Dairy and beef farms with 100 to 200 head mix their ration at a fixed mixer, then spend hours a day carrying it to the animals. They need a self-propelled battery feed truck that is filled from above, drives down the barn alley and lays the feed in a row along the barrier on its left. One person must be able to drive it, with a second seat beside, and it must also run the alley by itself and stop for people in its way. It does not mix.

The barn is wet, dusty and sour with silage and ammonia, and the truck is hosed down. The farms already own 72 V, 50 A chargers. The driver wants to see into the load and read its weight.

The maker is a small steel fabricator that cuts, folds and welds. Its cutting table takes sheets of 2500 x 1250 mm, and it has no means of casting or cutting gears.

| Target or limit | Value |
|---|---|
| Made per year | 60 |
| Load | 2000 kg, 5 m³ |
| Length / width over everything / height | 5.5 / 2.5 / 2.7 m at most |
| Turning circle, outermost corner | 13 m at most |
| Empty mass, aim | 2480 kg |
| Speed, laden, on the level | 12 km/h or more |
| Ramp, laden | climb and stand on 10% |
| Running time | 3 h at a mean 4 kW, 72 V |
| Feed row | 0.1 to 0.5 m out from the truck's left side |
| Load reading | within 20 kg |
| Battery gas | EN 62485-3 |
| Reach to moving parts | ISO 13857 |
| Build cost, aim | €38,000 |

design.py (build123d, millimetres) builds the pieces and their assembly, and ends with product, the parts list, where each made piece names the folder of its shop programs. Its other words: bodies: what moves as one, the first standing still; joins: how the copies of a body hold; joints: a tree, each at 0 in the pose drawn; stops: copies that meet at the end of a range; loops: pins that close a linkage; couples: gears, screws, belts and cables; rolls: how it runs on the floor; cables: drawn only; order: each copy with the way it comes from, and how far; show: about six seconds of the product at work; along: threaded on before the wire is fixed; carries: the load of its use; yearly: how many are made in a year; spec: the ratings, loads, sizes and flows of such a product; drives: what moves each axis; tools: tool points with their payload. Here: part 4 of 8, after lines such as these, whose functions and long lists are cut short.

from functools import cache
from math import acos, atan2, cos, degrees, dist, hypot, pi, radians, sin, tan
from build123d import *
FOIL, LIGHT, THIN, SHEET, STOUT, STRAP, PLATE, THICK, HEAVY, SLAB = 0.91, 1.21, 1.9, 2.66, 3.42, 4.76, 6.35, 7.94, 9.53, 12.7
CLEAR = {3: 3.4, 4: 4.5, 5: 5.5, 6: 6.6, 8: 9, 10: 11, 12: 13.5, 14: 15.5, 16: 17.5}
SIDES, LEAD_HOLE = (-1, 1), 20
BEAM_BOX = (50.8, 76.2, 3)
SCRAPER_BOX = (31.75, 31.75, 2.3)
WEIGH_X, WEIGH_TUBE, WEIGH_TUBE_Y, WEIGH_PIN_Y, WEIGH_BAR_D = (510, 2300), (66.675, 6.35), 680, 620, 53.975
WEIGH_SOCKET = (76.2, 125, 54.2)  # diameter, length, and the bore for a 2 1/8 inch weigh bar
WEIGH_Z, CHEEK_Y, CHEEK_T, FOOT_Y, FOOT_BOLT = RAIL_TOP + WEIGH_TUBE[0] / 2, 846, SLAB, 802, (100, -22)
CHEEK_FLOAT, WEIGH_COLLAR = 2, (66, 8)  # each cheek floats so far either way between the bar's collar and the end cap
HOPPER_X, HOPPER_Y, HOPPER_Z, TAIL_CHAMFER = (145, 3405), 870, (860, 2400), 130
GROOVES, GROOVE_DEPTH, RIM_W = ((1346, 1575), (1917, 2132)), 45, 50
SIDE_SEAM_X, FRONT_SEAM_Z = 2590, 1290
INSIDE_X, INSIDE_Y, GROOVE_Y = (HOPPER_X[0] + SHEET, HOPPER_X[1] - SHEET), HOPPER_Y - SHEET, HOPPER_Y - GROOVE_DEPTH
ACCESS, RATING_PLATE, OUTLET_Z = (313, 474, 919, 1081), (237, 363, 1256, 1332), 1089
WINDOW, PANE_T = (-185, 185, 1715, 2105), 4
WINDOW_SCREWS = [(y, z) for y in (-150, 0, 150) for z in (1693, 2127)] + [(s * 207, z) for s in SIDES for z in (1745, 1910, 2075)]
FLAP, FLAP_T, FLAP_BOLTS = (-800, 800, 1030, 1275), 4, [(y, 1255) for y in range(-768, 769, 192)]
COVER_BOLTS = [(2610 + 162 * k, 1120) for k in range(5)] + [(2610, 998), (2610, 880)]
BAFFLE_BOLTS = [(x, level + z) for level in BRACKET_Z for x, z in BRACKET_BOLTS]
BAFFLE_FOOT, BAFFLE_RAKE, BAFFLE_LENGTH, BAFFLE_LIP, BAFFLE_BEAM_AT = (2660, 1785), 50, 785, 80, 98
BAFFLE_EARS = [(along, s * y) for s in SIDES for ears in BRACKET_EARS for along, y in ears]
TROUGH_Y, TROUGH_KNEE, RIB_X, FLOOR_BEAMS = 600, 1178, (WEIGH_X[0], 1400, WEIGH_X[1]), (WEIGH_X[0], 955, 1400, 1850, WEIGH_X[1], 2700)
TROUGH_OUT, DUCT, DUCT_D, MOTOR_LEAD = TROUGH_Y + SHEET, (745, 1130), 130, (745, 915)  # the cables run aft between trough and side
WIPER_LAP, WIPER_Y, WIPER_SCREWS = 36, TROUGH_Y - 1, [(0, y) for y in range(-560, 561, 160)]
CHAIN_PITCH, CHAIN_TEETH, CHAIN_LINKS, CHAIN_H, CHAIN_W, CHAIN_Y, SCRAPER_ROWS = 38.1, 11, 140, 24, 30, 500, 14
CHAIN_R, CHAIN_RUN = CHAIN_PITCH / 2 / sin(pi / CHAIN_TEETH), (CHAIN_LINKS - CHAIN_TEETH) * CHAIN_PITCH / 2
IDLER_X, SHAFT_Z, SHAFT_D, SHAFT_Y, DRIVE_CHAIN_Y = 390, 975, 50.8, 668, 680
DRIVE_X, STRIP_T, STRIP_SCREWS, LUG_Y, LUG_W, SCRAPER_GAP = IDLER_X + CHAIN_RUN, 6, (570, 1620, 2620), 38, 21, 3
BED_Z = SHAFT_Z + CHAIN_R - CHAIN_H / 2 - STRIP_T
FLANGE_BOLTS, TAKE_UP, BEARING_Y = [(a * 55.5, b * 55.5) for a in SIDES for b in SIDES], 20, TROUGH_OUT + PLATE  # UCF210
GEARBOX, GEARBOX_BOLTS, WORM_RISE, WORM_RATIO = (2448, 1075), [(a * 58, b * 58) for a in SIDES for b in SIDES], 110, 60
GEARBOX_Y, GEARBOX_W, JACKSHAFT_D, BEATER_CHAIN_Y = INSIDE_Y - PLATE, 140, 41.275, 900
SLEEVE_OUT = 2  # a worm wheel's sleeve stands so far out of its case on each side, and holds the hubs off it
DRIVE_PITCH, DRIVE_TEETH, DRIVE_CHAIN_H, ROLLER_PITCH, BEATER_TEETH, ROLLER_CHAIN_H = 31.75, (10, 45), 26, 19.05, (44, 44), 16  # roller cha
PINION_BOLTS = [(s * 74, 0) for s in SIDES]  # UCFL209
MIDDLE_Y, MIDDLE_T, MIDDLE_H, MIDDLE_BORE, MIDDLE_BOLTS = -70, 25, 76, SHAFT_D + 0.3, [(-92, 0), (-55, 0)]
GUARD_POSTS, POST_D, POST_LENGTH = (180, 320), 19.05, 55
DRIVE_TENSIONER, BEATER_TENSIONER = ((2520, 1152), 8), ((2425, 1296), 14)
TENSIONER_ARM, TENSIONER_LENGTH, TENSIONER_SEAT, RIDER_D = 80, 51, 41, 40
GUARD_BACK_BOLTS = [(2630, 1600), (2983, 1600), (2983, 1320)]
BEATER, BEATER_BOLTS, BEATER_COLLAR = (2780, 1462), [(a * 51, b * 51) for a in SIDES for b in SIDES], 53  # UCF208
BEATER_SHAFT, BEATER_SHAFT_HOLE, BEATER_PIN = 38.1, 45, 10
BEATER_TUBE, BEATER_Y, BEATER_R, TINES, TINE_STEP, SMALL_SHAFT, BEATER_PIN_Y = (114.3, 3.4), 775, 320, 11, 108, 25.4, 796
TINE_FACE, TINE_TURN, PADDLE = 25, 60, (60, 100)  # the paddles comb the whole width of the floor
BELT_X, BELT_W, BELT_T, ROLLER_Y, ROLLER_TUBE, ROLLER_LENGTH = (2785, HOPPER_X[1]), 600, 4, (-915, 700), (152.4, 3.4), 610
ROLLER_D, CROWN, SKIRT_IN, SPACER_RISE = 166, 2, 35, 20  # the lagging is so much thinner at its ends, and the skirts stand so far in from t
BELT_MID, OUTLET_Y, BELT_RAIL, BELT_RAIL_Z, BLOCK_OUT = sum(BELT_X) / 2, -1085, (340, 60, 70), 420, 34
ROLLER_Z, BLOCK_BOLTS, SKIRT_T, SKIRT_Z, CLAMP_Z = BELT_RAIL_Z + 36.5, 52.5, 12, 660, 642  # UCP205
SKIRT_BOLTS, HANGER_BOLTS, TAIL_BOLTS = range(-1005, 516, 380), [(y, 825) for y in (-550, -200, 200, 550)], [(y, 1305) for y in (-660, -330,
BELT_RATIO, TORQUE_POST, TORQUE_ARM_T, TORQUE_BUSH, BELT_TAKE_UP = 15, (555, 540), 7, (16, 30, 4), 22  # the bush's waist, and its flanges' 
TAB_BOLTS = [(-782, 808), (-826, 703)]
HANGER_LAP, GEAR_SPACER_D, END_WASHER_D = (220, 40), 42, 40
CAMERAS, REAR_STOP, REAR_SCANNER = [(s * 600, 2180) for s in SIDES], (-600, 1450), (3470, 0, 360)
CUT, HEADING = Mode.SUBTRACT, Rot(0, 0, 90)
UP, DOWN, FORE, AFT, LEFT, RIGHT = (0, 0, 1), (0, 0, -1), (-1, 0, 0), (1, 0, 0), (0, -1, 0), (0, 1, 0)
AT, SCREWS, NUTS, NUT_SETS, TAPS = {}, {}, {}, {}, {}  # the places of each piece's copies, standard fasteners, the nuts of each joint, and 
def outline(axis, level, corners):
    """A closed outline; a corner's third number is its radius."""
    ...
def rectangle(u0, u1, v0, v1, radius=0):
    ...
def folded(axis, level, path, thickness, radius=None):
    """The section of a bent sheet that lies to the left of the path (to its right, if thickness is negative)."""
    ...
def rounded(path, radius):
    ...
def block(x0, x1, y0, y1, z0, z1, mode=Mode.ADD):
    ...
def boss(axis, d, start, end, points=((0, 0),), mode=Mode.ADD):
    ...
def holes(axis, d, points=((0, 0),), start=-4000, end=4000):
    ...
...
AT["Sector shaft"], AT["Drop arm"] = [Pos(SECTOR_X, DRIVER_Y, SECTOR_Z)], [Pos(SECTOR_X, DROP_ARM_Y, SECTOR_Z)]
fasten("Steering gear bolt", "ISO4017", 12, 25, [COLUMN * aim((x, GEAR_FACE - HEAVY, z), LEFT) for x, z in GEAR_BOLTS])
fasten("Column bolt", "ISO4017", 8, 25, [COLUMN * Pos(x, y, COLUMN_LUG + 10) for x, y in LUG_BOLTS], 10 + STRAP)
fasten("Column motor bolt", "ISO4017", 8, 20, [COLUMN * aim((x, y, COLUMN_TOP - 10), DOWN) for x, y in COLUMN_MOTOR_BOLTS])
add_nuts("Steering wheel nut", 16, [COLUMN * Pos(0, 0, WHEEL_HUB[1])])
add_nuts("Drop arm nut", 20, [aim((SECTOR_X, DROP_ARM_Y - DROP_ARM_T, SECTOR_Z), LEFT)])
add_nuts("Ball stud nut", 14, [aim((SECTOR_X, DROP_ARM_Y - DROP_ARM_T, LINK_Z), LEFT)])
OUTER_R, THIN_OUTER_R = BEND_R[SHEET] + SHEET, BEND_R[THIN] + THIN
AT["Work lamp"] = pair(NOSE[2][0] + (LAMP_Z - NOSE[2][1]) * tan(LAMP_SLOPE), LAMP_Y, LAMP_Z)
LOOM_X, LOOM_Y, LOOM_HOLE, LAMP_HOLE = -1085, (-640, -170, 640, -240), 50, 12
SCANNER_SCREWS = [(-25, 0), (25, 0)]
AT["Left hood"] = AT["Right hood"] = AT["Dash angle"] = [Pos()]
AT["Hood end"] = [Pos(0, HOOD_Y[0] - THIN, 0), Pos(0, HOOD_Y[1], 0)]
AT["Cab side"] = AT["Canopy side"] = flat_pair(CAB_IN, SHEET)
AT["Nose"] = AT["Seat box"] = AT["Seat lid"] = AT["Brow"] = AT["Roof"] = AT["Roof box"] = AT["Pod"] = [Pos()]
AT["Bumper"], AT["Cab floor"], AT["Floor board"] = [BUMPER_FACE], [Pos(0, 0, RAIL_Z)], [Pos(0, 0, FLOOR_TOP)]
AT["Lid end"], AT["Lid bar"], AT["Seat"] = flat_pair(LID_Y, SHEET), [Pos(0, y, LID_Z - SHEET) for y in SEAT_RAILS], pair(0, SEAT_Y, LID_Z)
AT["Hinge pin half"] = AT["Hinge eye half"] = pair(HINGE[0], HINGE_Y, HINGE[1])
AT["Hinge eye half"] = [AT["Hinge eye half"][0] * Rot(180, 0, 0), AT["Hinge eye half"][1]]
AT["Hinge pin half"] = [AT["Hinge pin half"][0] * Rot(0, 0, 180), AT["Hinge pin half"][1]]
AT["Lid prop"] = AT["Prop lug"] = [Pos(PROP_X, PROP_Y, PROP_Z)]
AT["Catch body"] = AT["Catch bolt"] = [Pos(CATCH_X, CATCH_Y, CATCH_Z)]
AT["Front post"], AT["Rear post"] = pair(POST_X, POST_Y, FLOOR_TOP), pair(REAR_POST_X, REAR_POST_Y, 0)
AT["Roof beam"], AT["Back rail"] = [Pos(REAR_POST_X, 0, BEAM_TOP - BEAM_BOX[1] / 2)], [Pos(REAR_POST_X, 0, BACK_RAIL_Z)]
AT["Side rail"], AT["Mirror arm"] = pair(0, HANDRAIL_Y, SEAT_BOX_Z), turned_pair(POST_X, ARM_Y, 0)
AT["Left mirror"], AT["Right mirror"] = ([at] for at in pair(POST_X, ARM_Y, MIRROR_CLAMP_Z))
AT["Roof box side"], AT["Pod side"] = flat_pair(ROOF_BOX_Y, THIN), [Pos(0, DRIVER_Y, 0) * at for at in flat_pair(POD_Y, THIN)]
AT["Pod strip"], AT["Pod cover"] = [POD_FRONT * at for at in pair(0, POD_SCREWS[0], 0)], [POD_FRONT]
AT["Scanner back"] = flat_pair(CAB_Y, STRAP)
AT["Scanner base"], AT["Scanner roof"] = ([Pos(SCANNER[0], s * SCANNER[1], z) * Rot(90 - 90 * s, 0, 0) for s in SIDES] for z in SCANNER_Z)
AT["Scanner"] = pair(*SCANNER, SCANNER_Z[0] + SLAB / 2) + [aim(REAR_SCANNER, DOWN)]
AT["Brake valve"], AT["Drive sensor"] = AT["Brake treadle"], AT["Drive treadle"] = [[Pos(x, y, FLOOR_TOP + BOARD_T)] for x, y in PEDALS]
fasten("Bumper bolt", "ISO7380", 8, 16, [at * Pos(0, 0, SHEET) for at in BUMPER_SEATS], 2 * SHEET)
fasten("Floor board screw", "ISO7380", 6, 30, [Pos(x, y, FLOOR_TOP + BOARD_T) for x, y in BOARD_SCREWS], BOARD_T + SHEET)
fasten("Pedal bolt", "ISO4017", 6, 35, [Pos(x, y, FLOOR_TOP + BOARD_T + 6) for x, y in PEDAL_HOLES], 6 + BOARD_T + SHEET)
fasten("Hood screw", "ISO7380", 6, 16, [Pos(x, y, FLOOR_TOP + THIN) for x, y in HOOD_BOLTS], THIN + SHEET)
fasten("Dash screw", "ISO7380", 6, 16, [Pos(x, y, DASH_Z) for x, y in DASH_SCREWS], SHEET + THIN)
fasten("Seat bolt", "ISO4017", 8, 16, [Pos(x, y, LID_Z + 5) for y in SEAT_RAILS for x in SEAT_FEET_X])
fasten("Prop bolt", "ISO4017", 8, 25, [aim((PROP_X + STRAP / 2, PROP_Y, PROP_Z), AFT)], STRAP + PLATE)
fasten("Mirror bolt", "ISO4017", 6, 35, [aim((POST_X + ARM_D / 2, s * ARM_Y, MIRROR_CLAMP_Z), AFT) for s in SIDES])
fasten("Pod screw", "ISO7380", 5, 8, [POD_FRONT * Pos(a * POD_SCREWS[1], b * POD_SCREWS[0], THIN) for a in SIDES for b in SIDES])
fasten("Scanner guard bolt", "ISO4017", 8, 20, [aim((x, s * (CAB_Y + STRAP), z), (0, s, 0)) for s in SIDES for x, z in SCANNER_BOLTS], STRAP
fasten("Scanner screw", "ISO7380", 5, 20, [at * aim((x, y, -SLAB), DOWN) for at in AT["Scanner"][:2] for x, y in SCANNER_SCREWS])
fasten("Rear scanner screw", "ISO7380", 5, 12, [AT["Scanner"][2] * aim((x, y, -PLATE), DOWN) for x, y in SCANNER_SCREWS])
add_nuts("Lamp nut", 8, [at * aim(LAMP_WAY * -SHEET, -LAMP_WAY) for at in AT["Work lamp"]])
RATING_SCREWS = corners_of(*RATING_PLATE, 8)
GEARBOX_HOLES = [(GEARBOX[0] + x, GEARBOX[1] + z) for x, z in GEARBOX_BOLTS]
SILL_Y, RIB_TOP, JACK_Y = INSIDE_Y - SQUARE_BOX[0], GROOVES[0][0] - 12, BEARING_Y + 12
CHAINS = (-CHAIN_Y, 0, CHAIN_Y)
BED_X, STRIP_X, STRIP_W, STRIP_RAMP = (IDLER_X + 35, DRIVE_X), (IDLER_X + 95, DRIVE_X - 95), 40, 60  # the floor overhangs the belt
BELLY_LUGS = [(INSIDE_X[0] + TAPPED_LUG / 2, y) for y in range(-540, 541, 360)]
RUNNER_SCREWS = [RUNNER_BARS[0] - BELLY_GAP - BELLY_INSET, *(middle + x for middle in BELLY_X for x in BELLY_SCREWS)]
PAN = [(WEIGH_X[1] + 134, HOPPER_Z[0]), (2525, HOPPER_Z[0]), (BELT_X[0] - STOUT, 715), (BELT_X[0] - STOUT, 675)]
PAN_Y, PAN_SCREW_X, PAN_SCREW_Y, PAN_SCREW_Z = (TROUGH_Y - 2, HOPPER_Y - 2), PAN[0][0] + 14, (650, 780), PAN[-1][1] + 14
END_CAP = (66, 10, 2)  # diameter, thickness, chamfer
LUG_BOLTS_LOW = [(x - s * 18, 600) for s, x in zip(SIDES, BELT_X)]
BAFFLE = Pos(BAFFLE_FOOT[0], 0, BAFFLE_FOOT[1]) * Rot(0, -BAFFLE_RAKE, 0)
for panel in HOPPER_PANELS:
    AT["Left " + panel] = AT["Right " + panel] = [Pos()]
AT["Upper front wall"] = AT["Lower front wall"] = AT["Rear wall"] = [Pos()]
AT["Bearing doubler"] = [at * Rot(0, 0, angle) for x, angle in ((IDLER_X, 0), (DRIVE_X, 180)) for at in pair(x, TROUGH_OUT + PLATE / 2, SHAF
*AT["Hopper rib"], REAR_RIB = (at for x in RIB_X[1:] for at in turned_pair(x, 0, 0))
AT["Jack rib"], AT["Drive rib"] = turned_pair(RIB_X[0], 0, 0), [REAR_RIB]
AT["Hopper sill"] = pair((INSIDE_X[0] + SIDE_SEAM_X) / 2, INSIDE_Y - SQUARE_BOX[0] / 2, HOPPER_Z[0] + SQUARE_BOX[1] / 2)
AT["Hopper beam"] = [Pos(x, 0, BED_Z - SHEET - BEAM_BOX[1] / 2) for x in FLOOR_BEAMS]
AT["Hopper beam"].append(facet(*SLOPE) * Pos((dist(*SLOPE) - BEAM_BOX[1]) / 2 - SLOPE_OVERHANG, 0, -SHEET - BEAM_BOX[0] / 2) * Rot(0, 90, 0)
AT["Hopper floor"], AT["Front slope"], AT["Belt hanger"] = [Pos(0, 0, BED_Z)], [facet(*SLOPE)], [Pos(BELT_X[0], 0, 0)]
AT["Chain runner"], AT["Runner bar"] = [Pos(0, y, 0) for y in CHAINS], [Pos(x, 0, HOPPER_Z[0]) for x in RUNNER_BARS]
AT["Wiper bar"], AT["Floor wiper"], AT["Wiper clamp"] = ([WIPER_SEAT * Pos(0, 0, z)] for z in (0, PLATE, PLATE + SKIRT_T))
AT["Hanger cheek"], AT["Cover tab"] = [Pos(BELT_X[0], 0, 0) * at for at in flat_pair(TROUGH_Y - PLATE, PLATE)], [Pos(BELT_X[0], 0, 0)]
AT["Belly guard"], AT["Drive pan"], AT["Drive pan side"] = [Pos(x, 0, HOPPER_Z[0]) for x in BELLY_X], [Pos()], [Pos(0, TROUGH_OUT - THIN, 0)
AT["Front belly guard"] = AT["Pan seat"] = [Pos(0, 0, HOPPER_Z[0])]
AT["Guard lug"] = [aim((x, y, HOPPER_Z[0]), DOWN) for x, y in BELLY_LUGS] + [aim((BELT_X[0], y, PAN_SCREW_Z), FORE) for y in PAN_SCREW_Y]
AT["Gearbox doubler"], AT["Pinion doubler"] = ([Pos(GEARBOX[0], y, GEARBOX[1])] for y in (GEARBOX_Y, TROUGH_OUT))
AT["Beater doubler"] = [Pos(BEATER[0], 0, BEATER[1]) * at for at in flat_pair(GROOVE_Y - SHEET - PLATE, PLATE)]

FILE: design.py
AT["Hopper foot"], AT["Saddle plate"] = ([at for x in WEIGH_X for at in turned_pair(x, FOOT_Y, z)] for z in (HOPPER_Z[0], HOPPER_Z[0] - SLAB))
AT["Saddle cheek"] = [Pos(x, 0, WEIGH_Z) * at for x in WEIGH_X for at in flat_pair(CHEEK_Y, CHEEK_T)]
AT["Weigh bar"], AT["End cap"] = ([aim((x, s * y, WEIGH_Z), (0, s, 0)) for x in WEIGH_X for s in SIDES] for y in (WEIGH_TUBE_Y, CHEEK_Y + CHEEK_T + CHEEK_FLOAT))
AT["Window pane"], AT["Front flap"], AT["Rating plate"] = [Pos(INSIDE_X[0], 0, 0)], [Pos(HOPPER_X[0], 0, 0)], [Pos(0, -HOPPER_Y, 0)]
AT["Window frame"], AT["Sill cap"] = [Pos(INSIDE_X[0] + PANE_T, 0, 0)], [at * Pos((SIDE_SEAM_X - INSIDE_X[0] + SHEET) / 2, 0, 0) for at in AT["Hopper sill"]]
AT["Cover strip"], AT["Cover lug"] = flat_pair(INSIDE_Y - PLATE, PLATE), [Pos(x, HOPPER_Y, z) for x, z in LUG_BOLTS_LOW]
AT["Side cover"], AT["Drive cover"] = ([at] for at in flat_pair(HOPPER_Y, SHEET))
AT["Left baffle stay"] = AT["Right baffle stay"] = AT["Left baffle bracket"] = AT["Right baffle bracket"] = [Pos()]
AT["Baffle"], AT["Baffle beam"] = [BAFFLE], [BAFFLE * Pos(BAFFLE_BEAM_AT, 0, -BEAM_BOX[0] / 2) * Rot(0, 90, 0)]
AT["Baffle lug"] = [BAFFLE * Pos(along, y, 0) for along, y in BAFFLE_EARS]
AT["Outlet lip"] = [Pos(0, -HOPPER_Y, 0)]
fasten("Weigh bar bolt", "ISO4017", 12, 100, [aim((x + WEIGH_SOCKET[0] / 2, s * WEIGH_PIN_Y, WEIGH_Z), AFT) for x in WEIGH_X for s in SIDES], WEIGH_SOCKET[0])
fasten("End cap screw", "ISO10642", 12, 30, [at * Pos(0, 0, END_CAP[1]) for at in AT["End cap"]])
fasten("Saddle bolt", "ISO4017", 16, 45, [at * aim((s * FOOT_BOLT[0], FOOT_BOLT[1], -HEAVY), DOWN) for at in AT["Saddle plate"] for s in SIDES], HEAVY + SLAB)
fasten("Window screw", "ISO7380", 6, 20, [aim((HOPPER_X[0], y, z), FORE) for y, z in WINDOW_SCREWS], 2 * SHEET + PANE_T)
fasten("Flap screw", "ISO7380", 6, 16, [aim((HOPPER_X[0] - FLAP_T, y, z), FORE) for y, z in FLAP_BOLTS], SHEET + FLAP_T)
fasten("Wiper screw", "ISO7380", 6, 20, [AT["Wiper clamp"][0] * Pos(x, y, SHEET) for x, y in WIPER_SCREWS])
fasten("Belly screw", "ISO7380", 5, 8, [aim((x, y, HOPPER_Z[0] - LIGHT), DOWN) for x, y in BELLY_LUGS + [(x, y) for x in RUNNER_SCREWS for y in CHAINS]])
fasten("Pan screw", "ISO7380", 5, 12, [at for y in PAN_SCREW_Y for at in (aim((PAN_SCREW_X, y, HOPPER_Z[0] - THIN), DOWN), aim((PAN[-1][0] - THIN, y, PAN_SCREW_Z), FORE))])
fasten("Tab bolt", "ISO4017", 8, 12, [aim((BELT_X[0] - STOUT, y, z), FORE) for y, z in TAB_BOLTS])
fasten("Rating plate screw", "ISO7380", 4, 10, [aim((x, -HOPPER_Y - FOIL, z), LEFT) for x, z in RATING_SCREWS], SHEET + FOIL)
fasten("Cover bolt", "ISO4017", 6, 12, [aim((x, s * (HOPPER_Y + SHEET), z), (0, s, 0)) for s in SIDES for x, z in COVER_BOLTS + LUG_BOLTS_LOW * (s > 0)])
fasten("Bracket bolt", "ISO4017", 10, 20, [aim((x, s * HOPPER_Y, z), (0, s, 0)) for s in SIDES for x, z in BAFFLE_BOLTS], SHEET + STRAP)
fasten("Baffle bolt", "ISO4017", 10, 20, [at * Pos(0, 0, STOUT + STRAP) for at in AT["Baffle lug"]])

# Shafts, keys, sprockets and housed bearings
# Square keys to ASME B17.1, as the inch bores take them: width, height, depth from the top of the shaft. When the clutch slips, the metering roller's bears 250 MPa, and no other more than 180
KEY_SIZES = {SHAFT_D: (12.7, 12.7, 7.15), JACKSHAFT_D: (9.525, 9.525, 5.3), BEATER_SHAFT: (9.525, 9.525, 5.35), SMALL_SHAFT: (6.35, 6.35, 3.6)}
KEY_LENGTH = {"Large key": 57, "Wheel key": 127, "Middle key": 57, "Worm key": 102, "Beater key": 38, "Small key": 38}
FLOOR_KEYS = [("Large key", y + 23) for y in CHAINS]
# Along z: diameter, from, to, the keys and their middles, cross holes
SHAFTS = {"Idler shaft": (SHAFT_D, -SHAFT_Y, SHAFT_Y, FLOOR_KEYS, []),
          "Drive shaft": (SHAFT_D, -SHAFT_Y, DRIVE_CHAIN_Y + 119, FLOOR_KEYS + [("Wheel key", DRIVE_CHAIN_Y + 50)], []),
          "Jackshaft": (JACKSHAFT_D, BEARING_Y + 3, BEATER_CHAIN_Y + 20, [("Middle key", DRIVE_CHAIN_Y + 10), ("Worm key", GEARBOX_Y - GEARBOX_W / 2), ("Middle key", BEATER_CHAIN_Y - 13)], []),
          "Beater shaft": (BEATER_SHAFT, -GROOVE_Y - 53, BEATER_CHAIN_Y + 20, [("Beater key", BEATER_CHAIN_Y - 3)], [-BEATER_PIN_Y, BEATER_PIN_Y]),
          "Belt drive shaft": (SMALL_SHAFT, -372, 472, [("Small key", 420)], []), "Belt idler shaft": (SMALL_SHAFT, -372, 372, [], [])}
LEAD_IN = 0.5


def keyed_shaft(name):
    d, start, end, keys, pins = SHAFTS[name]
    width, _, depth = KEY_SIZES[d]
    with BuildPart() as shaft:
        boss("Z", d, start, end)
        chamfer(shaft.edges().filter_by(GeomType.CIRCLE), LEAD_IN)
        for key, z in keys:
            window("X", rectangle(-width / 2, width / 2, z - KEY_LENGTH[key] / 2, z + KEY_LENGTH[key] / 2, width / 2), d / 2 - depth, d)
        if pins:
            holes("X", CLEAR[BEATER_PIN], [(0, z) for z in pins])
    return shaft.part


def make_idler_shaft():
    return keyed_shaft("Idler shaft")


def make_drive_shaft():
    """Of bar that comes quenched and tempered: on its three bearings the slipping clutch bends it to 95 MPa and twists it to 100."""
    return keyed_shaft("Drive shaft")


def make_jackshaft():
    return keyed_shaft("Jackshaft")


def make_beater_shaft():
    return keyed_shaft("Beater shaft")


def make_belt_drive_shaft():
    """A washer screwed to its end keeps the gear motor on."""
    with BuildPart() as shaft:
        add(keyed_shaft("Belt drive shaft"))
        end_thread(SHAFTS["Belt drive shaft"][2])
    return shaft.part


def shaft_key(name, d):
    (width, height, depth), length = KEY_SIZES[d], KEY_LENGTH[name]
    with BuildPart() as key:
        extrude(outline("X", d / 2 - depth, rectangle(-width / 2, width / 2, -length / 2, length / 2, width / 2)), height)
    return key.part


def make_large_key():
    return shaft_key("Large key", SHAFT_D)


def make_wheel_key():
    return shaft_key("Wheel key", SHAFT_D)


def make_middle_key():
    return shaft_key("Middle key", JACKSHAFT_D)


def make_worm_key():
    return shaft_key("Worm key", JACKSHAFT_D)


def make_beater_key():
    return shaft_key("Beater key", BEATER_SHAFT)


def make_small_key():
    return shaft_key("Small key", SMALL_SHAFT)


def keyed_bore(d):
    width, height, depth = KEY_SIZES[d]
    holes("Z", d + 0.05)
    window("Z", rectangle(0, d / 2 - depth + height + 0.3, -width / 2 - 0.02, width / 2 + 0.02))


def pitch_radius(pitch, teeth):
    return pitch / 2 / sin(pi / teeth)


TOOTH_TIP = 0.26  # of the pitch
# pitch, teeth, width over the teeth, bore, hub diameter, hub from and to
SPROCKETS = {"Floor sprocket": (CHAIN_PITCH, CHAIN_TEETH, 12.7, SHAFT_D, 82, (0, 52)), "Drive pinion": (DRIVE_PITCH, DRIVE_TEETH[0], 18.5, JACKSHAFT_D, 69, (-17, GEARBOX_Y - GEARBOX_W - SLEEVE_OUT - DRIVE_CHAIN_Y)),
             "Drive wheel": (DRIVE_PITCH, DRIVE_TEETH[1], 18.5, SHAFT_D, 95, (-15, 114)), "Beater wheel": (ROLLER_PITCH, BEATER_TEETH[0], 11, JACKSHAFT_D, 70, (-15, BEATER_CHAIN_Y - GEARBOX_Y - SLEEVE_OUT)),
             "Beater pinion": (ROLLER_PITCH, BEATER_TEETH[1], 11, BEATER_SHAFT, 70, (-17, 23))}
SET_SCREW_Z = dict.fromkeys(SPROCKETS, 21) | {"Beater pinion": 15}


def sprocket(name):
    pitch, teeth, width, bore, hub, ends = SPROCKETS[name]
    radius = pitch_radius(pitch, teeth)
    with BuildPart() as wheel:
        with BuildSketch(Plane.XY.offset(-width / 2)):
            Circle(radius + TOOTH_TIP * pitch)
            with PolarLocations(radius, teeth, 180 / teeth):
                Circle(0.31 * pitch, mode=CUT)
            with PolarLocations(radius + 0.3 * pitch, teeth, 180 / teeth):
                Circle(0.44 * pitch, mode=CUT)
        extrude(amount=width)
        boss("Z", hub, *ends)
        keyed_bore(bore)
        tapped(name, [(8, (0, hub / 2, SET_SCREW_Z[name]), (0, bore / 2 - 1, SET_SCREW_Z[name]))])
    return wheel.part


def make_floor_sprocket():
    return sprocket("Floor sprocket")


def make_drive_pinion():
    return sprocket("Drive pinion")


def make_drive_wheel():
    with BuildPart() as wheel:
        add(sprocket("Drive wheel"))
        holes("Z", 40, FLANGE_BOLTS)  # a socket reaches the bearing's bolts through these
        with PolarLocations(150, 6):
            Hole(40)
    return wheel.part


def make_beater_wheel():
    return sprocket("Beater wheel")


def make_beater_pinion():
    return sprocket("Beater pinion")


def loop(level, wheels, grown=0):
    """The outline round these wheels (x, z, radius), taken clockwise. One with a negative radius presses on it from outside."""
    normals = [atan2(b[1] - a[1], b[0] - a[0]) + acos((a[2] - b[2]) / dist(a[:2], b[:2])) for a, b in zip(wheels, wheels[1:] + wheels[:1])]
    with BuildSketch(Plane.XZ.offset(-level)) as sketch:
        with BuildLine():
            arcs = []
            for (x, z, radius), start, end in zip(wheels, normals[-1:] + normals, normals):
                wrap = (start - end) % (2 * pi) - 2 * pi * (radius < 0)
                arcs.append(ThreePointArc(*((x + (radius + grown) * cos(a), z + (radius + grown) * sin(a)) for a in (start, start - wrap / 2, end))))
            for a, b in zip(arcs, arcs[1:] + arcs[:1]):
                Line(a @ 1, b @ 0)
        make_face()
    return sketch.sketch


def chain(pitch, wheels, height, width, gap):
    """A closed chain, drawn taut and without links: side plates either side of the teeth, and a cross web for its pins"""
    with BuildPart() as links:
        extrude(loop(width / 2, wheels, height / 2), width, LEFT)
        extrude(loop(width / 2, wheels, -height / 2), width, LEFT, mode=CUT)
        extrude(loop(gap / 2, wheels, TOOTH_TIP * pitch), gap, LEFT, mode=CUT)
    return links.part


ROW_STEP = (2 * CHAIN_RUN + 2 * pi * CHAIN_R) / SCRAPER_ROWS
ROWS = [Pos((k + 0.5) * ROW_STEP - pi * CHAIN_R / 2, 0, s * CHAIN_R) * Rot(0, 90 - 90 * s, 0) for s in (1, -1) for k in range(SCRAPER_ROWS // 2)]
SCRAPER_RISE = SCRAPER_GAP - STRIP_T + (SCRAPER_BOX[1] - CHAIN_H) / 2  # of its middle above the chain's
LUG_TOP = SCRAPER_RISE + SCRAPER_BOX[1] / 2 - SCRAPER_BOX[2]


def floor_chain(name, sides):
    with BuildPart() as links:
        add(chain(CHAIN_PITCH, [(0, 0, CHAIN_R), (CHAIN_RUN, 0, CHAIN_R)], CHAIN_H, CHAIN_W, 14))
        with GridLocations(2 * CHAIN_PITCH, 1, int(CHAIN_RUN / CHAIN_PITCH / 2), 1, align=Align.MIN):
            with Locations((1.5 * CHAIN_PITCH, 0, 0)):
                Box(1.4 * CHAIN_PITCH, 14, 4 * CHAIN_R, mode=CUT)
        with Locations(*(row * Pos(0, s * (LUG_Y - 9), (LUG_TOP - CHAIN_H / 2) / 2) for row in ROWS for s in sides)):
            Box(LUG_W, 34, LUG_TOP + CHAIN_H / 2)
        lugs = [row * Pos(0, s * LUG_Y, LUG_TOP) for row in ROWS for s in sides]
        drill_at(lugs, 8, 2 * CHAIN_H - 10)
    TAPS[name] = [(False, 8, tuple(at.position), tuple((at * Pos(0, 0, 5 - CHAIN_H)).position)) for at in lugs]
    return links.part


def make_side_chain():
    return floor_chain("Side chain", (1,))


def make_middle_chain():
    return floor_chain("Middle chain", SIDES)


def tensioned_chain(pitch, teeth, far, setting, height, width, gap):
    """From the gearbox, under the tensioner's rider and round the wheel at far."""
    rider = (tensioner_place(*setting, 0) * Pos(TENSIONER_ARM, 0, 0)).position
    first, second = (pitch_radius(pitch, n) for n in teeth)
    return chain(pitch, [(*GEARBOX, first), (rider.X, rider.Z, -(RIDER_D + height) / 2), (*far, second)], height, width, gap)


def make_drive_chain():
    """It pulls 5.5 kN at work and 11.7 kN when the clutch slips, an eighth of what breaks it."""
    return tensioned_chain(DRIVE_PITCH, DRIVE_TEETH, (DRIVE_X, SHAFT_Z), DRIVE_TENSIONER, DRIVE_CHAIN_H, 42, 19.6)


def make_beater_chain():
    return tensioned_chain(ROLLER_PITCH, BEATER_TEETH, BEATER, BEATER_TENSIONER, ROLLER_CHAIN_H, 22, 12)


def tensioner(rider):
    """Rubber spring, arm and rider; rider is where that lies along the axis. The spring's case is turned 20 degrees against the chain before its screw is tightened."""
    boss("Z", 35, 0, TENSIONER_LENGTH)
    extrude(outline("Z", TENSIONER_LENGTH - 6, rectangle(0, TENSIONER_ARM + 12, -12, 12, 10)), 6)
    boss("Z", RIDER_D, *rider, [(TENSIONER_ARM, 0)])


def make_drive_tensioner():
    with BuildPart() as unit:
        tensioner((TENSIONER_LENGTH, 100))
        tapped("Drive tensioner", [(6, (0, 0, 0), (0, 0, 14))])
    return unit.part


def make_beater_tensioner():
    """Its screw goes in from the front, so that it is set with only the chain guard off."""
    with BuildPart() as unit:
        tensioner((16, TENSIONER_LENGTH - 6))
        holes("Z", CLEAR[6])
        holes("Z", 11, start=TENSIONER_SEAT)
    return unit.part


def tensioner_place(pivot, angle, y):
    return aim((pivot[0], y, pivot[1]), RIGHT, (cos(radians(angle)), 0, sin(radians(angle))))


SCRAPER_LENGTH, SCRAPER_HOLES, SCRAPER_NOTCH = CHAIN_Y - STRIP_W - 4, [(0, s * (CHAIN_Y / 2 - LUG_Y)) for s in SIDES], (LUG_W + 0.6, 30, 5)  # the notch's width, length and corner


def make_scraper():
    """Its lower wall is notched at each end, so that it drops over the chains' lugs to the floor. The lugs shut its ends."""
    width, length, corner = SCRAPER_NOTCH
    with BuildPart() as scraper:
        add(box_tube("Y", SCRAPER_BOX, SCRAPER_LENGTH))
        for s in SIDES:
            window("Z", rectangle(-width / 2, width / 2, s * SCRAPER_LENGTH / 2 - length, s * SCRAPER_LENGTH / 2 + length, corner), end=0)
        holes("Z", CLEAR[8], SCRAPER_HOLES)
    return scraper.part


MIDDLE_FOOT = FLOOR_BEAMS[-1] + BEAM_BOX[0] / 2 - DRIVE_X


def make_middle_lug():
    with BuildPart() as lug:
        extrude(outline("Y", -HEAVY / 2, [(MIDDLE_FOOT, -22), (-34, -22, 8), (-34, 22, 8), (MIDDLE_FOOT, MIDDLE_H / 2)]), HEAVY)
        holes("Y", CLEAR[10], MIDDLE_BOLTS)
    return lug.part


def make_middle_bearing():
    """A half bearing beside the middle sprocket. The chains pull the drive shaft into it, and it leans on the last floor beam: 3 MPa at work."""
    with BuildPart() as shoe:
        extrude(outline("Y", 0, rectangle(MIDDLE_FOOT, 0, -MIDDLE_H / 2, MIDDLE_H / 2)), MIDDLE_T)
        holes("Y", MIDDLE_BORE)
        holes("Y", CLEAR[10], MIDDLE_BOLTS)
    return shoe.part


def make_wear_strip():
    (front, rear), ramp = STRIP_X, STRIP_T / 2 * tan(radians(STRIP_RAMP))
    with BuildPart() as strip:
        extrude(outline("Y", -STRIP_W / 2, [(front - ramp, 0), (rear, 0), (rear, STRIP_T), (front + ramp, STRIP_T)]), STRIP_W)
        with Locations(*((x, 0, STRIP_T) for x in STRIP_SCREWS)):
            CounterSinkHole(CLEAR[6] / 2, SUNK_HEAD * 3, counter_sink_angle=90)
    return strip.part


def make_flange_housing():
    with BuildPart() as housing:
        extrude(outline("Z", 0, rectangle(-71.5, 71.5, -71.5, 71.5, 16)), 16)
        turned([(0, 0), (58, 0), (54, 40, 4), (0, 40)])
        holes("Z", 70)
        holes("Z", 90.1, start=11.9, end=32.1)
        holes("Z", 16, FLANGE_BOLTS)
    return housing.part


def make_large_insert():
    with BuildPart() as insert:
        boss("Z", 90, 12, 32)
        boss("Z", 66, 3, 55)
        holes("Z", SHAFT_D + 0.03)
        tapped("Large insert", [(8, (0, 33, 47), (0, SHAFT_D / 2 - 1, 47))])
    return insert.part


def make_pinion_housing():
    with BuildPart() as housing:
        extrude(outline("Z", 0, [(-110, 0, 18), (0, -61, 52), (110, 0, 18), (0, 61, 52)]), 16)
        boss("Z", 104, 0, 38)
        boss("Z", 40, 0, 16, PINION_BOLTS)
        holes("Z", 64)
        holes("Z", 85.1, start=10.9, end=33.1)
        holes("Z", 19, PINION_BOLTS)
    return housing.part


def make_pinion_insert():
    with BuildPart() as insert:
        boss("Z", 85, 11, 33)
        boss("Z", 58, 2, 51)
        holes("Z", JACKSHAFT_D + 0.03)
        tapped("Pinion insert", [(8, (0, 29, 43), (0, JACKSHAFT_D / 2 - 1, 43))])
    return insert.part


def make_beater_housing():
    with BuildPart() as housing:
        extrude(outline("Z", 0, rectangle(-65, 65, -65, 65, 14)), 15)
        turned([(0, 0), (52, 0), (48, 36, 4), (0, 36)])
        holes("Z", 60)
        holes("Z", 80.1, start=10.4, end=31.6)
        holes("Z", 16, BEATER_BOLTS)
    return housing.part


def make_beater_insert():
    with BuildPart() as insert:
        boss("Z", 80, 10.5, 31.5)
        boss("Z", BEATER_COLLAR, 2, 51.2)
        holes("Z", BEATER_SHAFT + 0.03)
        tapped("Beater insert", [(8, (0, BEATER_COLLAR / 2, 43), (0, BEATER_SHAFT / 2 - 1, 43))])
    return insert.part


def make_pillow_block():
    foot = BELT_RAIL_Z - ROLLER_Z
    with BuildPart() as housing:
        extrude(outline("X", foot, rectangle(-70, 70, -19, 19, 8)), 15)
        boss("Z", 70, -13, 13)
        block(foot, 0, -32, 32, -11, 11)
        holes("Z", 40)
        holes("Z", 52.1, start=-7.6, end=7.6)
        holes("X", 13, [(s * BLOCK_BOLTS, 0) for s in SIDES])
    return housing.part

def make_block_insert():
    with BuildPart() as insert:
        boss("Z", 52, -7.5, 7.5)
        boss("Z", 37, -14, 22)
        holes("Z", SMALL_SHAFT + 0.03)
        tapped("Block insert", [(6, (18.5, 0, 17), (SMALL_SHAFT / 2 - 1, 0, 17))])
    return insert.part


# Worm gear motors: z is the output's axis, 0 on the mounting face; the worm lies along y, offset in x
def worm_case(half, width, offset, wheel, worm, sleeve, shaft):
    extrude(outline("Z", -width, rectangle(-wheel - 25, offset + worm + 25, -half, half, 20)), width)
    holes("Z", 2 * wheel + 4, start=-0.7 * width - 0.1, end=-0.3 * width + 0.1)
    holes("Z", sleeve + 0.1)
    holes("Y", 2 * worm + 2, [(offset, -width / 2)], -half / 2 - 0.1, half / 2 + 0.1)
    holes("Y", shaft + 0.1, [(offset, -width / 2)], 8 - half, half)


def worm_wheel(width, wheel, sleeve, bore):
    with BuildPart() as gear:
        boss("Z", 2 * wheel, -0.7 * width, -0.3 * width)
        boss("Z", sleeve, -width - SLEEVE_OUT, SLEEVE_OUT)
        keyed_bore(bore)
    return gear.part


def motor_stator(d, length, rotor, shaft):
    with BuildPart() as stator:
        turned([(shaft / 2 + 0.05, 0), (d / 2, 0), (d / 2, length, 10), (0, length), (0, length - 10), (shaft / 2 + 0.05, length - 10), (shaft / 2 + 0.05, length - 35),
                (rotor / 2 + 1, length - 35), (rotor / 2 + 1, 25), (shaft / 2 + 0.05, 25)])
    return stator.part


def motor_rotor(length, rotor, shaft, half, worm):
    with BuildPart() as part:
        boss("Z", shaft, 10 - 2 * half, length - 12)
        boss("Z", rotor, 30, length - 40)
        boss("Z", 2 * worm, -1.5 * half, -0.5 * half)
    return part.part


FLOOR_GEAR, FLOOR_MOTOR = (130, GEARBOX_W, WORM_RISE, 85, 24, 60, 28), (146, 290, 80, 28)
BELT_GEAR, BELT_MOTOR = (68, 90, 50, 37, 12, 42, 14), (88, 190, 46, 14)
BELT_GEAR_X = BELT_X[1] + STOUT + POST_LENGTH + TORQUE_BUSH[2] + TORQUE_ARM_T


def make_floor_gearbox():
    with BuildPart() as case:
        worm_case(*FLOOR_GEAR)
        tapped("Floor gearbox", [(10, (z, x, 0), (z, x, -22)) for x, z in GEARBOX_BOLTS])
    return case.part


def make_floor_worm_wheel():
    return worm_wheel(GEARBOX_W, FLOOR_GEAR[3], FLOOR_GEAR[5], JACKSHAFT_D)


def make_floor_stator():
    return motor_stator(*FLOOR_MOTOR)


def make_floor_rotor():
    return motor_rotor(*FLOOR_MOTOR[1:], FLOOR_GEAR[0], FLOOR_GEAR[4])


def make_belt_gearbox():
    """It hangs on the roller's shaft. Its torque arm rides on a rubber bush, in a slot as long as the roller's take-up."""
    u, v = TORQUE_POST[0] - ROLLER_Y[1], TORQUE_POST[1] - ROLLER_Z
    with BuildPart() as case:
        worm_case(*BELT_GEAR)
        extrude(outline("Z", -BELT_GEAR[1] - TORQUE_ARM_T, rectangle(u - BELT_TAKE_UP - 22, 0, 42, v + 22, 12)), TORQUE_ARM_T)
        slots("Z", TORQUE_BUSH[0], BELT_TAKE_UP, [(u, v)])
    return case.part


def make_torque_bush():
    waist, flange, lip = TORQUE_BUSH
    with BuildPart() as bush:
        boss("Z", flange, 0, TORQUE_ARM_T + 2 * lip)
        turned(rectangle(waist / 2, flange, lip, lip + TORQUE_ARM_T), CUT)
        holes("Z", 8.2)
    return bush.part


def flat_ring(d, bore, thickness):
    with BuildPart() as ring:
        boss("Z", d, 0, thickness)
        holes("Z", bore)
    return ring.part


def make_gear_spacer():
    """Lies between the bearing's inner ring and the worm wheel's sleeve, which has 0.6 of play up to the end washer."""
    return flat_ring(GEAR_SPACER_D, SMALL_SHAFT + 0.4, THICK)


def make_end_washer():
    return flat_ring(END_WASHER_D, CLEAR[8], STRAP)


def make_belt_worm_wheel():
    with BuildPart() as gear:
        add(Rot(0, 0, 90) * worm_wheel(BELT_GEAR[1], BELT_GEAR[3], BELT_GEAR[5], SMALL_SHAFT))
    return gear.part


def make_belt_stator():
    return motor_stator(*BELT_MOTOR)


def make_belt_rotor():
    return motor_rotor(*BELT_MOTOR[1:], BELT_GEAR[0], BELT_GEAR[4])


POST_THREAD, POST_DRILLED = 16, 22


def end_thread(end):
    """A blind M8 in the end of a bar along Z."""
    holes("Z", 8, start=end - POST_THREAD)
    holes("Z", 6.8, start=end - POST_DRILLED)


def make_guard_post():
    with BuildPart() as post:
        boss("Z", POST_D, 0, POST_LENGTH)
        end_thread(POST_LENGTH)
    return post.part


GUARD_RUN = dist(GEARBOX, BEATER)
GUARD = [(-170, 0), (-170, 80), (-65, 185), (GUARD_RUN + 65, 185), (GUARD_RUN + 170, 80), (GUARD_RUN + 170, 0)]
GUARD_RIM = POST_LENGTH - 8


def make_chain_guard():
    with BuildPart() as lid:
        edge = rounded(GUARD, THIN_OUTER_R)[1:-1]
        extrude(outline("Z", 0, edge + [(u, -v, r) for u, v, r in edge[::-1]]), THIN)
        holes("Z", CLEAR[8], [(u, 0) for u in GUARD_POSTS])
    return lid.part


def make_guard_rim():
    with BuildPart() as rim:
        extrude(folded("Z", -GUARD_RIM / 2, GUARD, -THIN), GUARD_RIM)
    return rim.part


def make_guard_back():
    """Bridges the side's groove behind the chain, and closes round the bearing's collar."""
    low, high = GROOVES[0]
    with BuildPart() as back:
        extrude(outline("Y", 0, [(2420, low - 12, 8), (2700, low - 12, 20), (2740, low - 42, 20), (3000, low - 42, 8), (3000, high + 42, 8), (2600, high + 42, 20), (2420, low + 60, 20)]), SHEET)
        holes("Y", BEATER_COLLAR + 6, [BEATER])
        holes("Y", CLEAR[6], GUARD_BACK_BOLTS)
    return back.part


# Metering roller
def make_beater_tube():
    return round_tube("Z", *BEATER_TUBE, 2 * BEATER_Y)


BEATER_HUB = (BEATER_TUBE[0] - 2 * BEATER_TUBE[1] - 0.3, 10, 57, 36, BEATER_SHAFT + 0.25)  # disc and its thickness, boss and its length, bore


def make_beater_hub():
    disc, thick, neck, length, bore = BEATER_HUB
    with BuildPart() as hub:
        turned([(bore / 2, -thick), (disc / 2, -thick), (disc / 2, 0), (neck / 2, 0), (neck / 2, length - 1), (neck / 2 - 1, length), (bore / 2, length)])
        holes("X", CLEAR[BEATER_PIN], [(0, BEATER_PIN_Y - BEATER_Y)])
    return hub.part


def make_tine():
    arm = [(BEATER_R, TINE_FACE, 4), (BEATER_R - 70, TINE_FACE, 20), (40, 88, 70), (-200, 40, 60)]
    with BuildPart() as tine:
        extrude(outline("Z", -STRAP / 2, arm + [(-x, -y, r) for x, y, r in arm]), STRAP)
        holes("Z", BEATER_TUBE[0] + 0.4)
    return tine.part


def make_paddle():
    height, width = PADDLE
    with BuildPart() as paddle:
        extrude(outline("Y", TINE_FACE, rectangle(BEATER_R - height, BEATER_R, -width / 2, width / 2, 5)), STRAP)
    return paddle.part


def make_end_paddle():
    """Sweeps the trough's slope, 25 clear of it, from the last tine to the tube's end."""
    root, start, end = BEATER_TUBE[0] / 2, TINES // 2 * TINE_STEP + STRAP / 2, BEATER_Y - 10
    reach = BEATER[1] - TROUGH_KNEE - 35
    with BuildPart() as paddle:
        extrude(outline("Y", -STOUT / 2, [(root + 8, start), (reach, start), (reach, TROUGH_Y, 20), (reach + TROUGH_Y - end, end, 8), (root, end), (root, start + 8)]), STOUT)
    return paddle.part


def on_axis(x, z, y=0, s=1):
    """A frame on a shaft along Y, with x up and z toward the side s."""
    return aim((x, y, z), (0, s, 0), UP)


def toward(start, end, y):
    return Pos(start[0], y, start[1]) * Rot(0, -degrees(atan2(end[1] - start[1], end[0] - start[0])), 0)


IDLER_AXIS, DRIVE_AXIS = (IDLER_X, SHAFT_Z), (DRIVE_X, SHAFT_Z)
for shaft, axis in (("Idler shaft", IDLER_AXIS), ("Drive shaft", DRIVE_AXIS), ("Jackshaft", GEARBOX), ("Beater shaft", BEATER), ("Beater tube", BEATER)):
    AT[shaft] = [on_axis(*axis)]
AT["Belt drive shaft"] = [aim((BELT_MID, ROLLER_Y[1], ROLLER_Z), AFT, UP)]
for key in KEY_LENGTH:
    AT[key] = [AT[shaft][0] * Pos(0, 0, z) for shaft, (*_, keys, _) in SHAFTS.items() for name, z in keys if name == key]
AT["Floor sprocket"] = [on_axis(*axis, y) for axis in (IDLER_AXIS, DRIVE_AXIS) for y in CHAINS]
AT["Drive pinion"], AT["Drive wheel"] = [on_axis(*GEARBOX, DRIVE_CHAIN_Y)], [on_axis(*DRIVE_AXIS, DRIVE_CHAIN_Y)]
AT["Beater wheel"], AT["Beater pinion"] = [on_axis(*GEARBOX, BEATER_CHAIN_Y, -1)], [on_axis(*BEATER, BEATER_CHAIN_Y, -1)]
AT["Side chain"], AT["Middle chain"] = [Pos(IDLER_X, s * CHAIN_Y, SHAFT_Z) * Rot(90 + 90 * s, 0, 0) for s in SIDES], [Pos(IDLER_X, 0, SHAFT_Z)]
AT["Drive chain"], AT["Beater chain"] = [Pos(0, DRIVE_CHAIN_Y, 0)], [Pos(0, BEATER_CHAIN_Y, 0)]
AT["Drive tensioner"], AT["Beater tensioner"] = [tensioner_place(*DRIVE_TENSIONER, TROUGH_OUT)], [tensioner_place(*BEATER_TENSIONER, HOPPER_Y)]
AT["Middle lug"], AT["Middle bearing"] = [Pos(DRIVE_X, MIDDLE_Y, SHAFT_Z)], [Pos(DRIVE_X, MIDDLE_Y, SHAFT_Z) * at for at in flat_pair(HEAVY / 2, MIDDLE_T)]
AT["Pinion housing"] = AT["Pinion insert"] = [aim((GEARBOX[0], BEARING_Y, GEARBOX[1]), RIGHT)]
AT["Scraper"] = [AT["Middle chain"][0] * row * at for row in ROWS for at in pair(0, CHAIN_Y / 2, SCRAPER_RISE)]
AT["Wear strip"] = [Pos(0, y, BED_Z) for y in CHAINS]
AT["Flange housing"] = AT["Large insert"] = [on_axis(*axis, s * BEARING_Y, s) for axis in (IDLER_AXIS, DRIVE_AXIS) for s in SIDES]
AT["Beater housing"] = AT["Beater insert"] = [on_axis(*BEATER, s * GROOVE_Y, s) for s in SIDES]
BELT_FACES = [(s, BELT_MID + s * ((BELT_X[1] - BELT_X[0]) / 2 + STOUT)) for s in SIDES]
AT["Pillow block"] = [aim((x + s * BLOCK_OUT, y, ROLLER_Z), (s, 0, 0), UP) for y in ROLLER_Y for s, x in BELT_FACES]
AT["Block insert"] = AT["Pillow block"]
AT["Floor gearbox"] = AT["Floor worm wheel"] = [on_axis(*GEARBOX, GEARBOX_Y)]
AT["Belt gearbox"] = AT["Belt worm wheel"] = [aim((BELT_GEAR_X + BELT_GEAR[1], ROLLER_Y[1], ROLLER_Z), AFT, RIGHT)]
for name, (half, width, offset, *_) in (("Floor", FLOOR_GEAR), ("Belt", BELT_GEAR)):
    AT[name + " stator"] = AT[name + " rotor"] = [AT[name + " gearbox"][0] * aim((offset, half, -width / 2), RIGHT)]
GUARD_FACE = toward(GEARBOX, BEATER, HOPPER_Y) * Rot(-90, 0, 0)
AT["Guard post"] = [GUARD_FACE * Pos(u, 0, 0) for u in GUARD_POSTS] + [aim((BELT_X[1] + STOUT, *TORQUE_POST), AFT)]
AT["Torque bush"] = [AT["Guard post"][2] * Pos(0, 0, POST_LENGTH)]
AT["Gear spacer"] = [AT["Belt gearbox"][0] * Pos(0, 0, -BELT_GEAR[1] - SLEEVE_OUT - THICK)]
AT["End washer"] = [AT["Belt drive shaft"][0] * Pos(0, 0, SHAFTS["Belt drive shaft"][2]), AT["Torque bush"][0] * Pos(0, 0, TORQUE_ARM_T + 2 * TORQUE_BUSH[2])]
AT["Chain guard"], AT["Guard rim"] = [GUARD_FACE * Pos(0, 0, POST_LENGTH)], [GUARD_FACE * Pos(0, 0, POST_LENGTH - GUARD_RIM / 2) * Rot(angle, 0, 0) for angle in (0, 180)]
AT["Beater hub"] = [on_axis(*BEATER, s * BEATER_Y, s) for s in SIDES]
AT["Tine"] = [on_axis(*BEATER, (k - TINES // 2) * TINE_STEP) * Rot(0, 0, TINE_TURN * abs(k - TINES // 2)) for k in range(TINES)]
AT["Paddle"], AT["Guard back"] = [at * Rot(0, 0, angle) for at in AT["Tine"] for angle in (0, 180)], [Pos(0, HOPPER_Y, 0)]
AT["End paddle"] = [on_axis(*BEATER) * Rot(0, 0, TINE_TURN * (TINES // 2) + angle) * Rot(90 - 90 * s, 0, 0) for s in SIDES for angle in (0, 180)]
fasten("Guard back screw", "ISO7380", 6, 16, [aim((x, HOPPER_Y + SHEET, z), RIGHT) for x, z in GUARD_BACK_BOLTS], 2 * SHEET)
fasten("Middle bolt", "ISO4017", 10, 80, [aim((DRIVE_X + x, MIDDLE_Y - HEAVY / 2 - MIDDLE_T, SHAFT_Z + z), LEFT) for x, z in MIDDLE_BOLTS], HEAVY + 2 * MIDDLE_T)
fasten("Scraper bolt", "ISO4017", 8, 16, [at * Pos(x, y, SCRAPER_BOX[1] / 2) for at in AT["Scraper"] for x, y in SCRAPER_HOLES])
fasten("Strip screw", "ISO10642", 6, 20, [Pos(x, y, BED_Z + STRIP_T) for x in STRIP_SCREWS for y in CHAINS], STRIP_T + SHEET)
fasten("Flange bolt", "ISO4017", 14, 45, [at * Pos(x, y, 16) for at in AT["Flange housing"] for x, y in FLANGE_BOLTS], 16 + PLATE + SHEET)
fasten("Pinion bolt", "ISO4017", 16, 50, [aim((GEARBOX[0] + x, TROUGH_Y, GEARBOX[1] + z), LEFT) for x, z in PINION_BOLTS], SHEET + PLATE + 16)
fasten("Tensioner bolt", "ISO4017", 6, 12, [AT["Drive tensioner"][0] * aim((0, 0, -SHEET), DOWN)])
fasten("Tensioner screw", "ISO4762", 6, 50, [AT["Beater tensioner"][0] * Pos(0, 0, TENSIONER_SEAT)])
fasten("Beater bolt", "ISO4017", 14, 45, [at * Pos(x, y, 15) for at in AT["Beater housing"] for x, y in BEATER_BOLTS], 15 + SHEET + PLATE)
fasten("Gearbox bolt", "ISO4017", 10, 25, [aim((x, HOPPER_Y, z), RIGHT) for x, z in GEARBOX_HOLES])
fasten("Guard bolt", "ISO4017", 8, 16, [at * Pos(0, 0, POST_LENGTH + THIN) for at in AT["Guard post"][:2]])
fasten("Shaft end bolt", "ISO4017", 8, 16, [AT["End washer"][0] * Pos(0, 0, STRAP)])
fasten("Torque arm bolt", "ISO4017", 8, 30, [AT["End washer"][1] * Pos(0, 0, STRAP)])
fasten("Cross bolt", "ISO4017", BEATER_PIN, 70, [Pos(BEATER[0], s * BEATER_PIN_Y, BEATER[1] + BEATER_HUB[2] / 2) for s in SIDES], BEATER_HUB[2])
fasten("Hub screw", "ISO4026", 8, 8, [at * aim((0, SPROCKETS[name][3] / 2 + 8, SET_SCREW_Z[name]), RIGHT) for name in SPROCKETS for at in AT[name]])
fasten("Large insert screw", "ISO4026", 8, 8, [at * aim((0, SHAFT_D / 2 + 8, 47), RIGHT) for at in AT["Large insert"]])
fasten("Pinion insert screw", "ISO4026", 8, 8, [at * aim((0, JACKSHAFT_D / 2 + 8, 43), RIGHT) for at in AT["Pinion insert"]])
fasten("Beater insert screw", "ISO4026", 8, 8, [at * aim((0, BEATER_SHAFT / 2 + 8, 43), RIGHT) for at in AT["Beater insert"]])
fasten("Block insert screw", "ISO4026", 6, 6, [at * aim((SMALL_SHAFT / 2 + 6, 0, 17), AFT) for at in AT["Block insert"]])

fasten("Chain jack bolt", "ISO4017", 12, 100, [aim((IDLER_X + 71.5 + 100, s * JACK_Y, SHAFT_Z), AFT) for s in SIDES])
add_nuts("Chain jack nut", 12, [aim((RIB_X[0] + t * PLATE / 2, s * JACK_Y, SHAFT_Z), (t, 0, 0)) for t in SIDES for s in SIDES], "ISO4032")  # the front one pushes, the rear one locks

# Discharge belt
BELT_BOTTOM, BELT_TOP = BELT_RAIL_Z - BELT_RAIL[2], ROLLER_Z + ROLLER_D / 2 + BELT_T
BELT_END_Y = 605  # just outside the trough, so that all the feed falls ahead of it


def belt_plate_foot():
    """The lower edge of both plates, from right to left, with the open slots for the rollers' shafts."""
    low, high = BELT_RAIL_Z + 6, ROLLER_Z + 32
    return [(HOPPER_Y, high, 6), (ROLLER_Y[1] - 35, high, 25), (ROLLER_Y[1] - 35, low, 25), (HOPPER_Y, low, 3), (HOPPER_Y, BELT_BOTTOM, 3), (OUTLET_Y, BELT_BOTTOM, 3), (OUTLET_Y, low, 3),
            (ROLLER_Y[0] + 35, low, 25), (ROLLER_Y[0] + 35, high, 25), (ROLLER_Y[0] - 70, high, 6), (ROLLER_Y[0] - 70, high + 25, 6), (OUTLET_Y, high + 25, 6)]


def make_belt_front_plate():
    with BuildPart() as plate:
        extrude(outline("X", -STOUT, belt_plate_foot() + [(OUTLET_Y, 680, 6), (-835, 752, 10), (-790, HOPPER_Z[0] - 2, 6), (650, HOPPER_Z[0] - 2, 6), (650, PAN[2][1] + 7, 10), (HOPPER_Y, PAN[2][1] + 7, 6)]), STOUT)
        holes("X", CLEAR[6], [(y, PAN_SCREW_Z) for y in PAN_SCREW_Y])
        holes("X", CLEAR[8], TAB_BOLTS)
        holes("X", CLEAR[10], HANGER_BOLTS)
        holes("X", CLEAR[8], [(y, CLAMP_Z) for y in SKIRT_BOLTS])
        slots("X", 28, 40, [(y, 595) for y in (-1000, -650)])
    return plate.part


def make_belt_rear_plate():
    top = TAIL_BOLTS[0][1] + 25
    with BuildPart() as plate:
        extrude(outline("X", 0, belt_plate_foot() + [(OUTLET_Y, 760, 10), (-HOPPER_Y - 8, OUTLET_Z - 15, 6), (-HOPPER_Y - 8, OUTLET_Z), (-HOPPER_Y, OUTLET_Z), (-HOPPER_Y, top, 6), (HOPPER_Y, top, 6)]), STOUT)
        holes("X", CLEAR[10], TAIL_BOLTS)
        holes("X", LOOM_HOLE, [(-DUCT[0], DUCT[1])])
        holes("X", CLEAR[8], [(y, CLAMP_Z) for y in SKIRT_BOLTS])
    return plate.part


def make_slider_bed():
    top = BELT_TOP - BELT_T - 0.5
    with BuildPart() as bed:
        extrude(folded("Y", ROLLER_Y[0] + 110, [(BELT_X[0], top - 40), (BELT_X[0], top), (BELT_X[1], top), (BELT_X[1], top - 40)], -SHEET), ROLLER_Y[1] - ROLLER_Y[0] - 220)
    return bed.part


def make_belt_end_plate():
    (front, rear), low, step, top = BELT_X, BELT_TOP + 4, HANGER_BOLTS[0][1] - 30, SHAFT_Z + 40
    with BuildPart() as plate:  # steps round the hanger and the drive shaft's bearing
        extrude(outline("Y", 0, [(front, low), (rear, low), (rear, top), (DRIVE_X + 118, top, 5), (DRIVE_X + 118, HOPPER_Z[0] + 20, 5), (front + 16, HOPPER_Z[0] + 20, 5), (front + 16, step, 3), (front, step)]), SHEET)
    return plate.part


def make_drive_floor():
    with BuildPart() as floor:  # shuts the drive wheel off from below
        extrude(outline("Z", 0, rectangle(*BELT_X, BELT_END_Y + SHEET, PAN_Y[1])), THIN)
    return floor.part


def make_scanner_shelf():
    """The rear scanner hangs under it, and looks out below the belt unit"""
    reach = REAR_SCANNER[0] - BELT_X[1] - STOUT
    with BuildPart() as shelf:
        extrude(outline("Z", 0, [(-reach, -reach - 30), (reach, -reach, 45), (reach, reach, 45), (-reach, reach + 30)]), PLATE)
        holes("Z", CLEAR[5], SCANNER_SCREWS)
    return shelf.part


def make_belt_rail():
    length, width, height = BELT_RAIL
    with BuildPart() as rail:
        extrude(folded("Y", -length / 2, [(width, 0), (0, 0), (0, -height), (width, -height)], STRAP), length)
        for s in SIDES:
            window("Z", rectangle(BLOCK_OUT - 6.75, BLOCK_OUT + 6.75, s * BLOCK_BOLTS - 28, s * BLOCK_BOLTS + 28, 6.75), -10, 10)
    return rail.part


def rail_cap(thickness, rise, hole, at):
    with BuildPart() as cap:
        extrude(outline("Y", -thickness / 2, rectangle(0, BELT_RAIL[1], -BELT_RAIL[2], rise, 5)), thickness)
        holes("Y", hole, [(BLOCK_OUT, at)])
    return cap.part


def make_rail_cap():
    return rail_cap(STRAP, 0, 14, -BELT_RAIL[2] / 2)


def make_jack_plate():
    return rail_cap(SLAB, 30, 12, 8)


def make_roller_tube():
    return round_tube("Z", *ROLLER_TUBE, ROLLER_LENGTH)


def make_roller_lagging():
    """Rubber, bonded on. It grips the belt, and its crown keeps the belt in the middle"""
    half = [(ROLLER_TUBE[0] / 2 + 0.05, ROLLER_LENGTH / 2), (ROLLER_D / 2 - CROWN, ROLLER_LENGTH / 2), (ROLLER_D / 2, ROLLER_LENGTH / 4)]
    with BuildPart() as lagging:
        turned(half + [(r, -z) for r, z in half[::-1]])
    return lagging.part


def make_roller_disc():
    with BuildPart() as disc:
        boss("Z", ROLLER_TUBE[0] - 2 * ROLLER_TUBE[1] - 0.3, -PLATE / 2, PLATE / 2)
        holes("Z", SMALL_SHAFT + 0.2)
    return disc.part


def make_belt_idler_shaft():
    return keyed_shaft("Belt idler shaft")


def make_belt():
    rollers = [(y - ROLLER_Y[0], 0, ROLLER_D / 2) for y in ROLLER_Y]
    with BuildPart() as belt:
        extrude(loop(BELT_W / 2, rollers, BELT_T), BELT_W, LEFT)
        extrude(loop(BELT_W / 2, rollers), BELT_W, LEFT, mode=CUT)
    return belt.part


def make_skirt():
    with BuildPart() as skirt:
        extrude(outline("X", -SKIRT_T / 2, [(OUTLET_Y - 22, SKIRT_Z - 34), (OUTLET_Y - 12, BELT_TOP + 1, 8), (BELT_END_Y - 2, BELT_TOP + 1), (BELT_END_Y - 2, SKIRT_Z), (OUTLET_Y, SKIRT_Z), (OUTLET_Y, SKIRT_Z - 34)]), SKIRT_T)
        for y in SKIRT_BOLTS:  # slots, to set it down on the belt as it wears
            window("X", rectangle(y - CLEAR[8] / 2, y + CLEAR[8] / 2, CLAMP_Z - 7, CLAMP_Z + 10, CLEAR[8] / 2))
    return skirt.part


SPACER = [(0, SKIRT_Z - 36), (SKIRT_IN, SKIRT_Z - 36), (SKIRT_IN, SKIRT_Z), (0, SKIRT_Z + SPACER_RISE)]
SPACER_MID = SKIRT_BOLTS[2]


def make_skirt_spacer():
    """Holds a skirt 25 to 37 inside the belt's edge. Feed slides off its bevel."""
    with BuildPart() as spacer:
        extrude(outline("Y", OUTLET_Y - SPACER_MID, SPACER), 2 * (SPACER_MID - OUTLET_Y))
        holes("X", CLEAR[8], [(y - SPACER_MID, CLAMP_Z) for y in SKIRT_BOLTS])
    return spacer.part
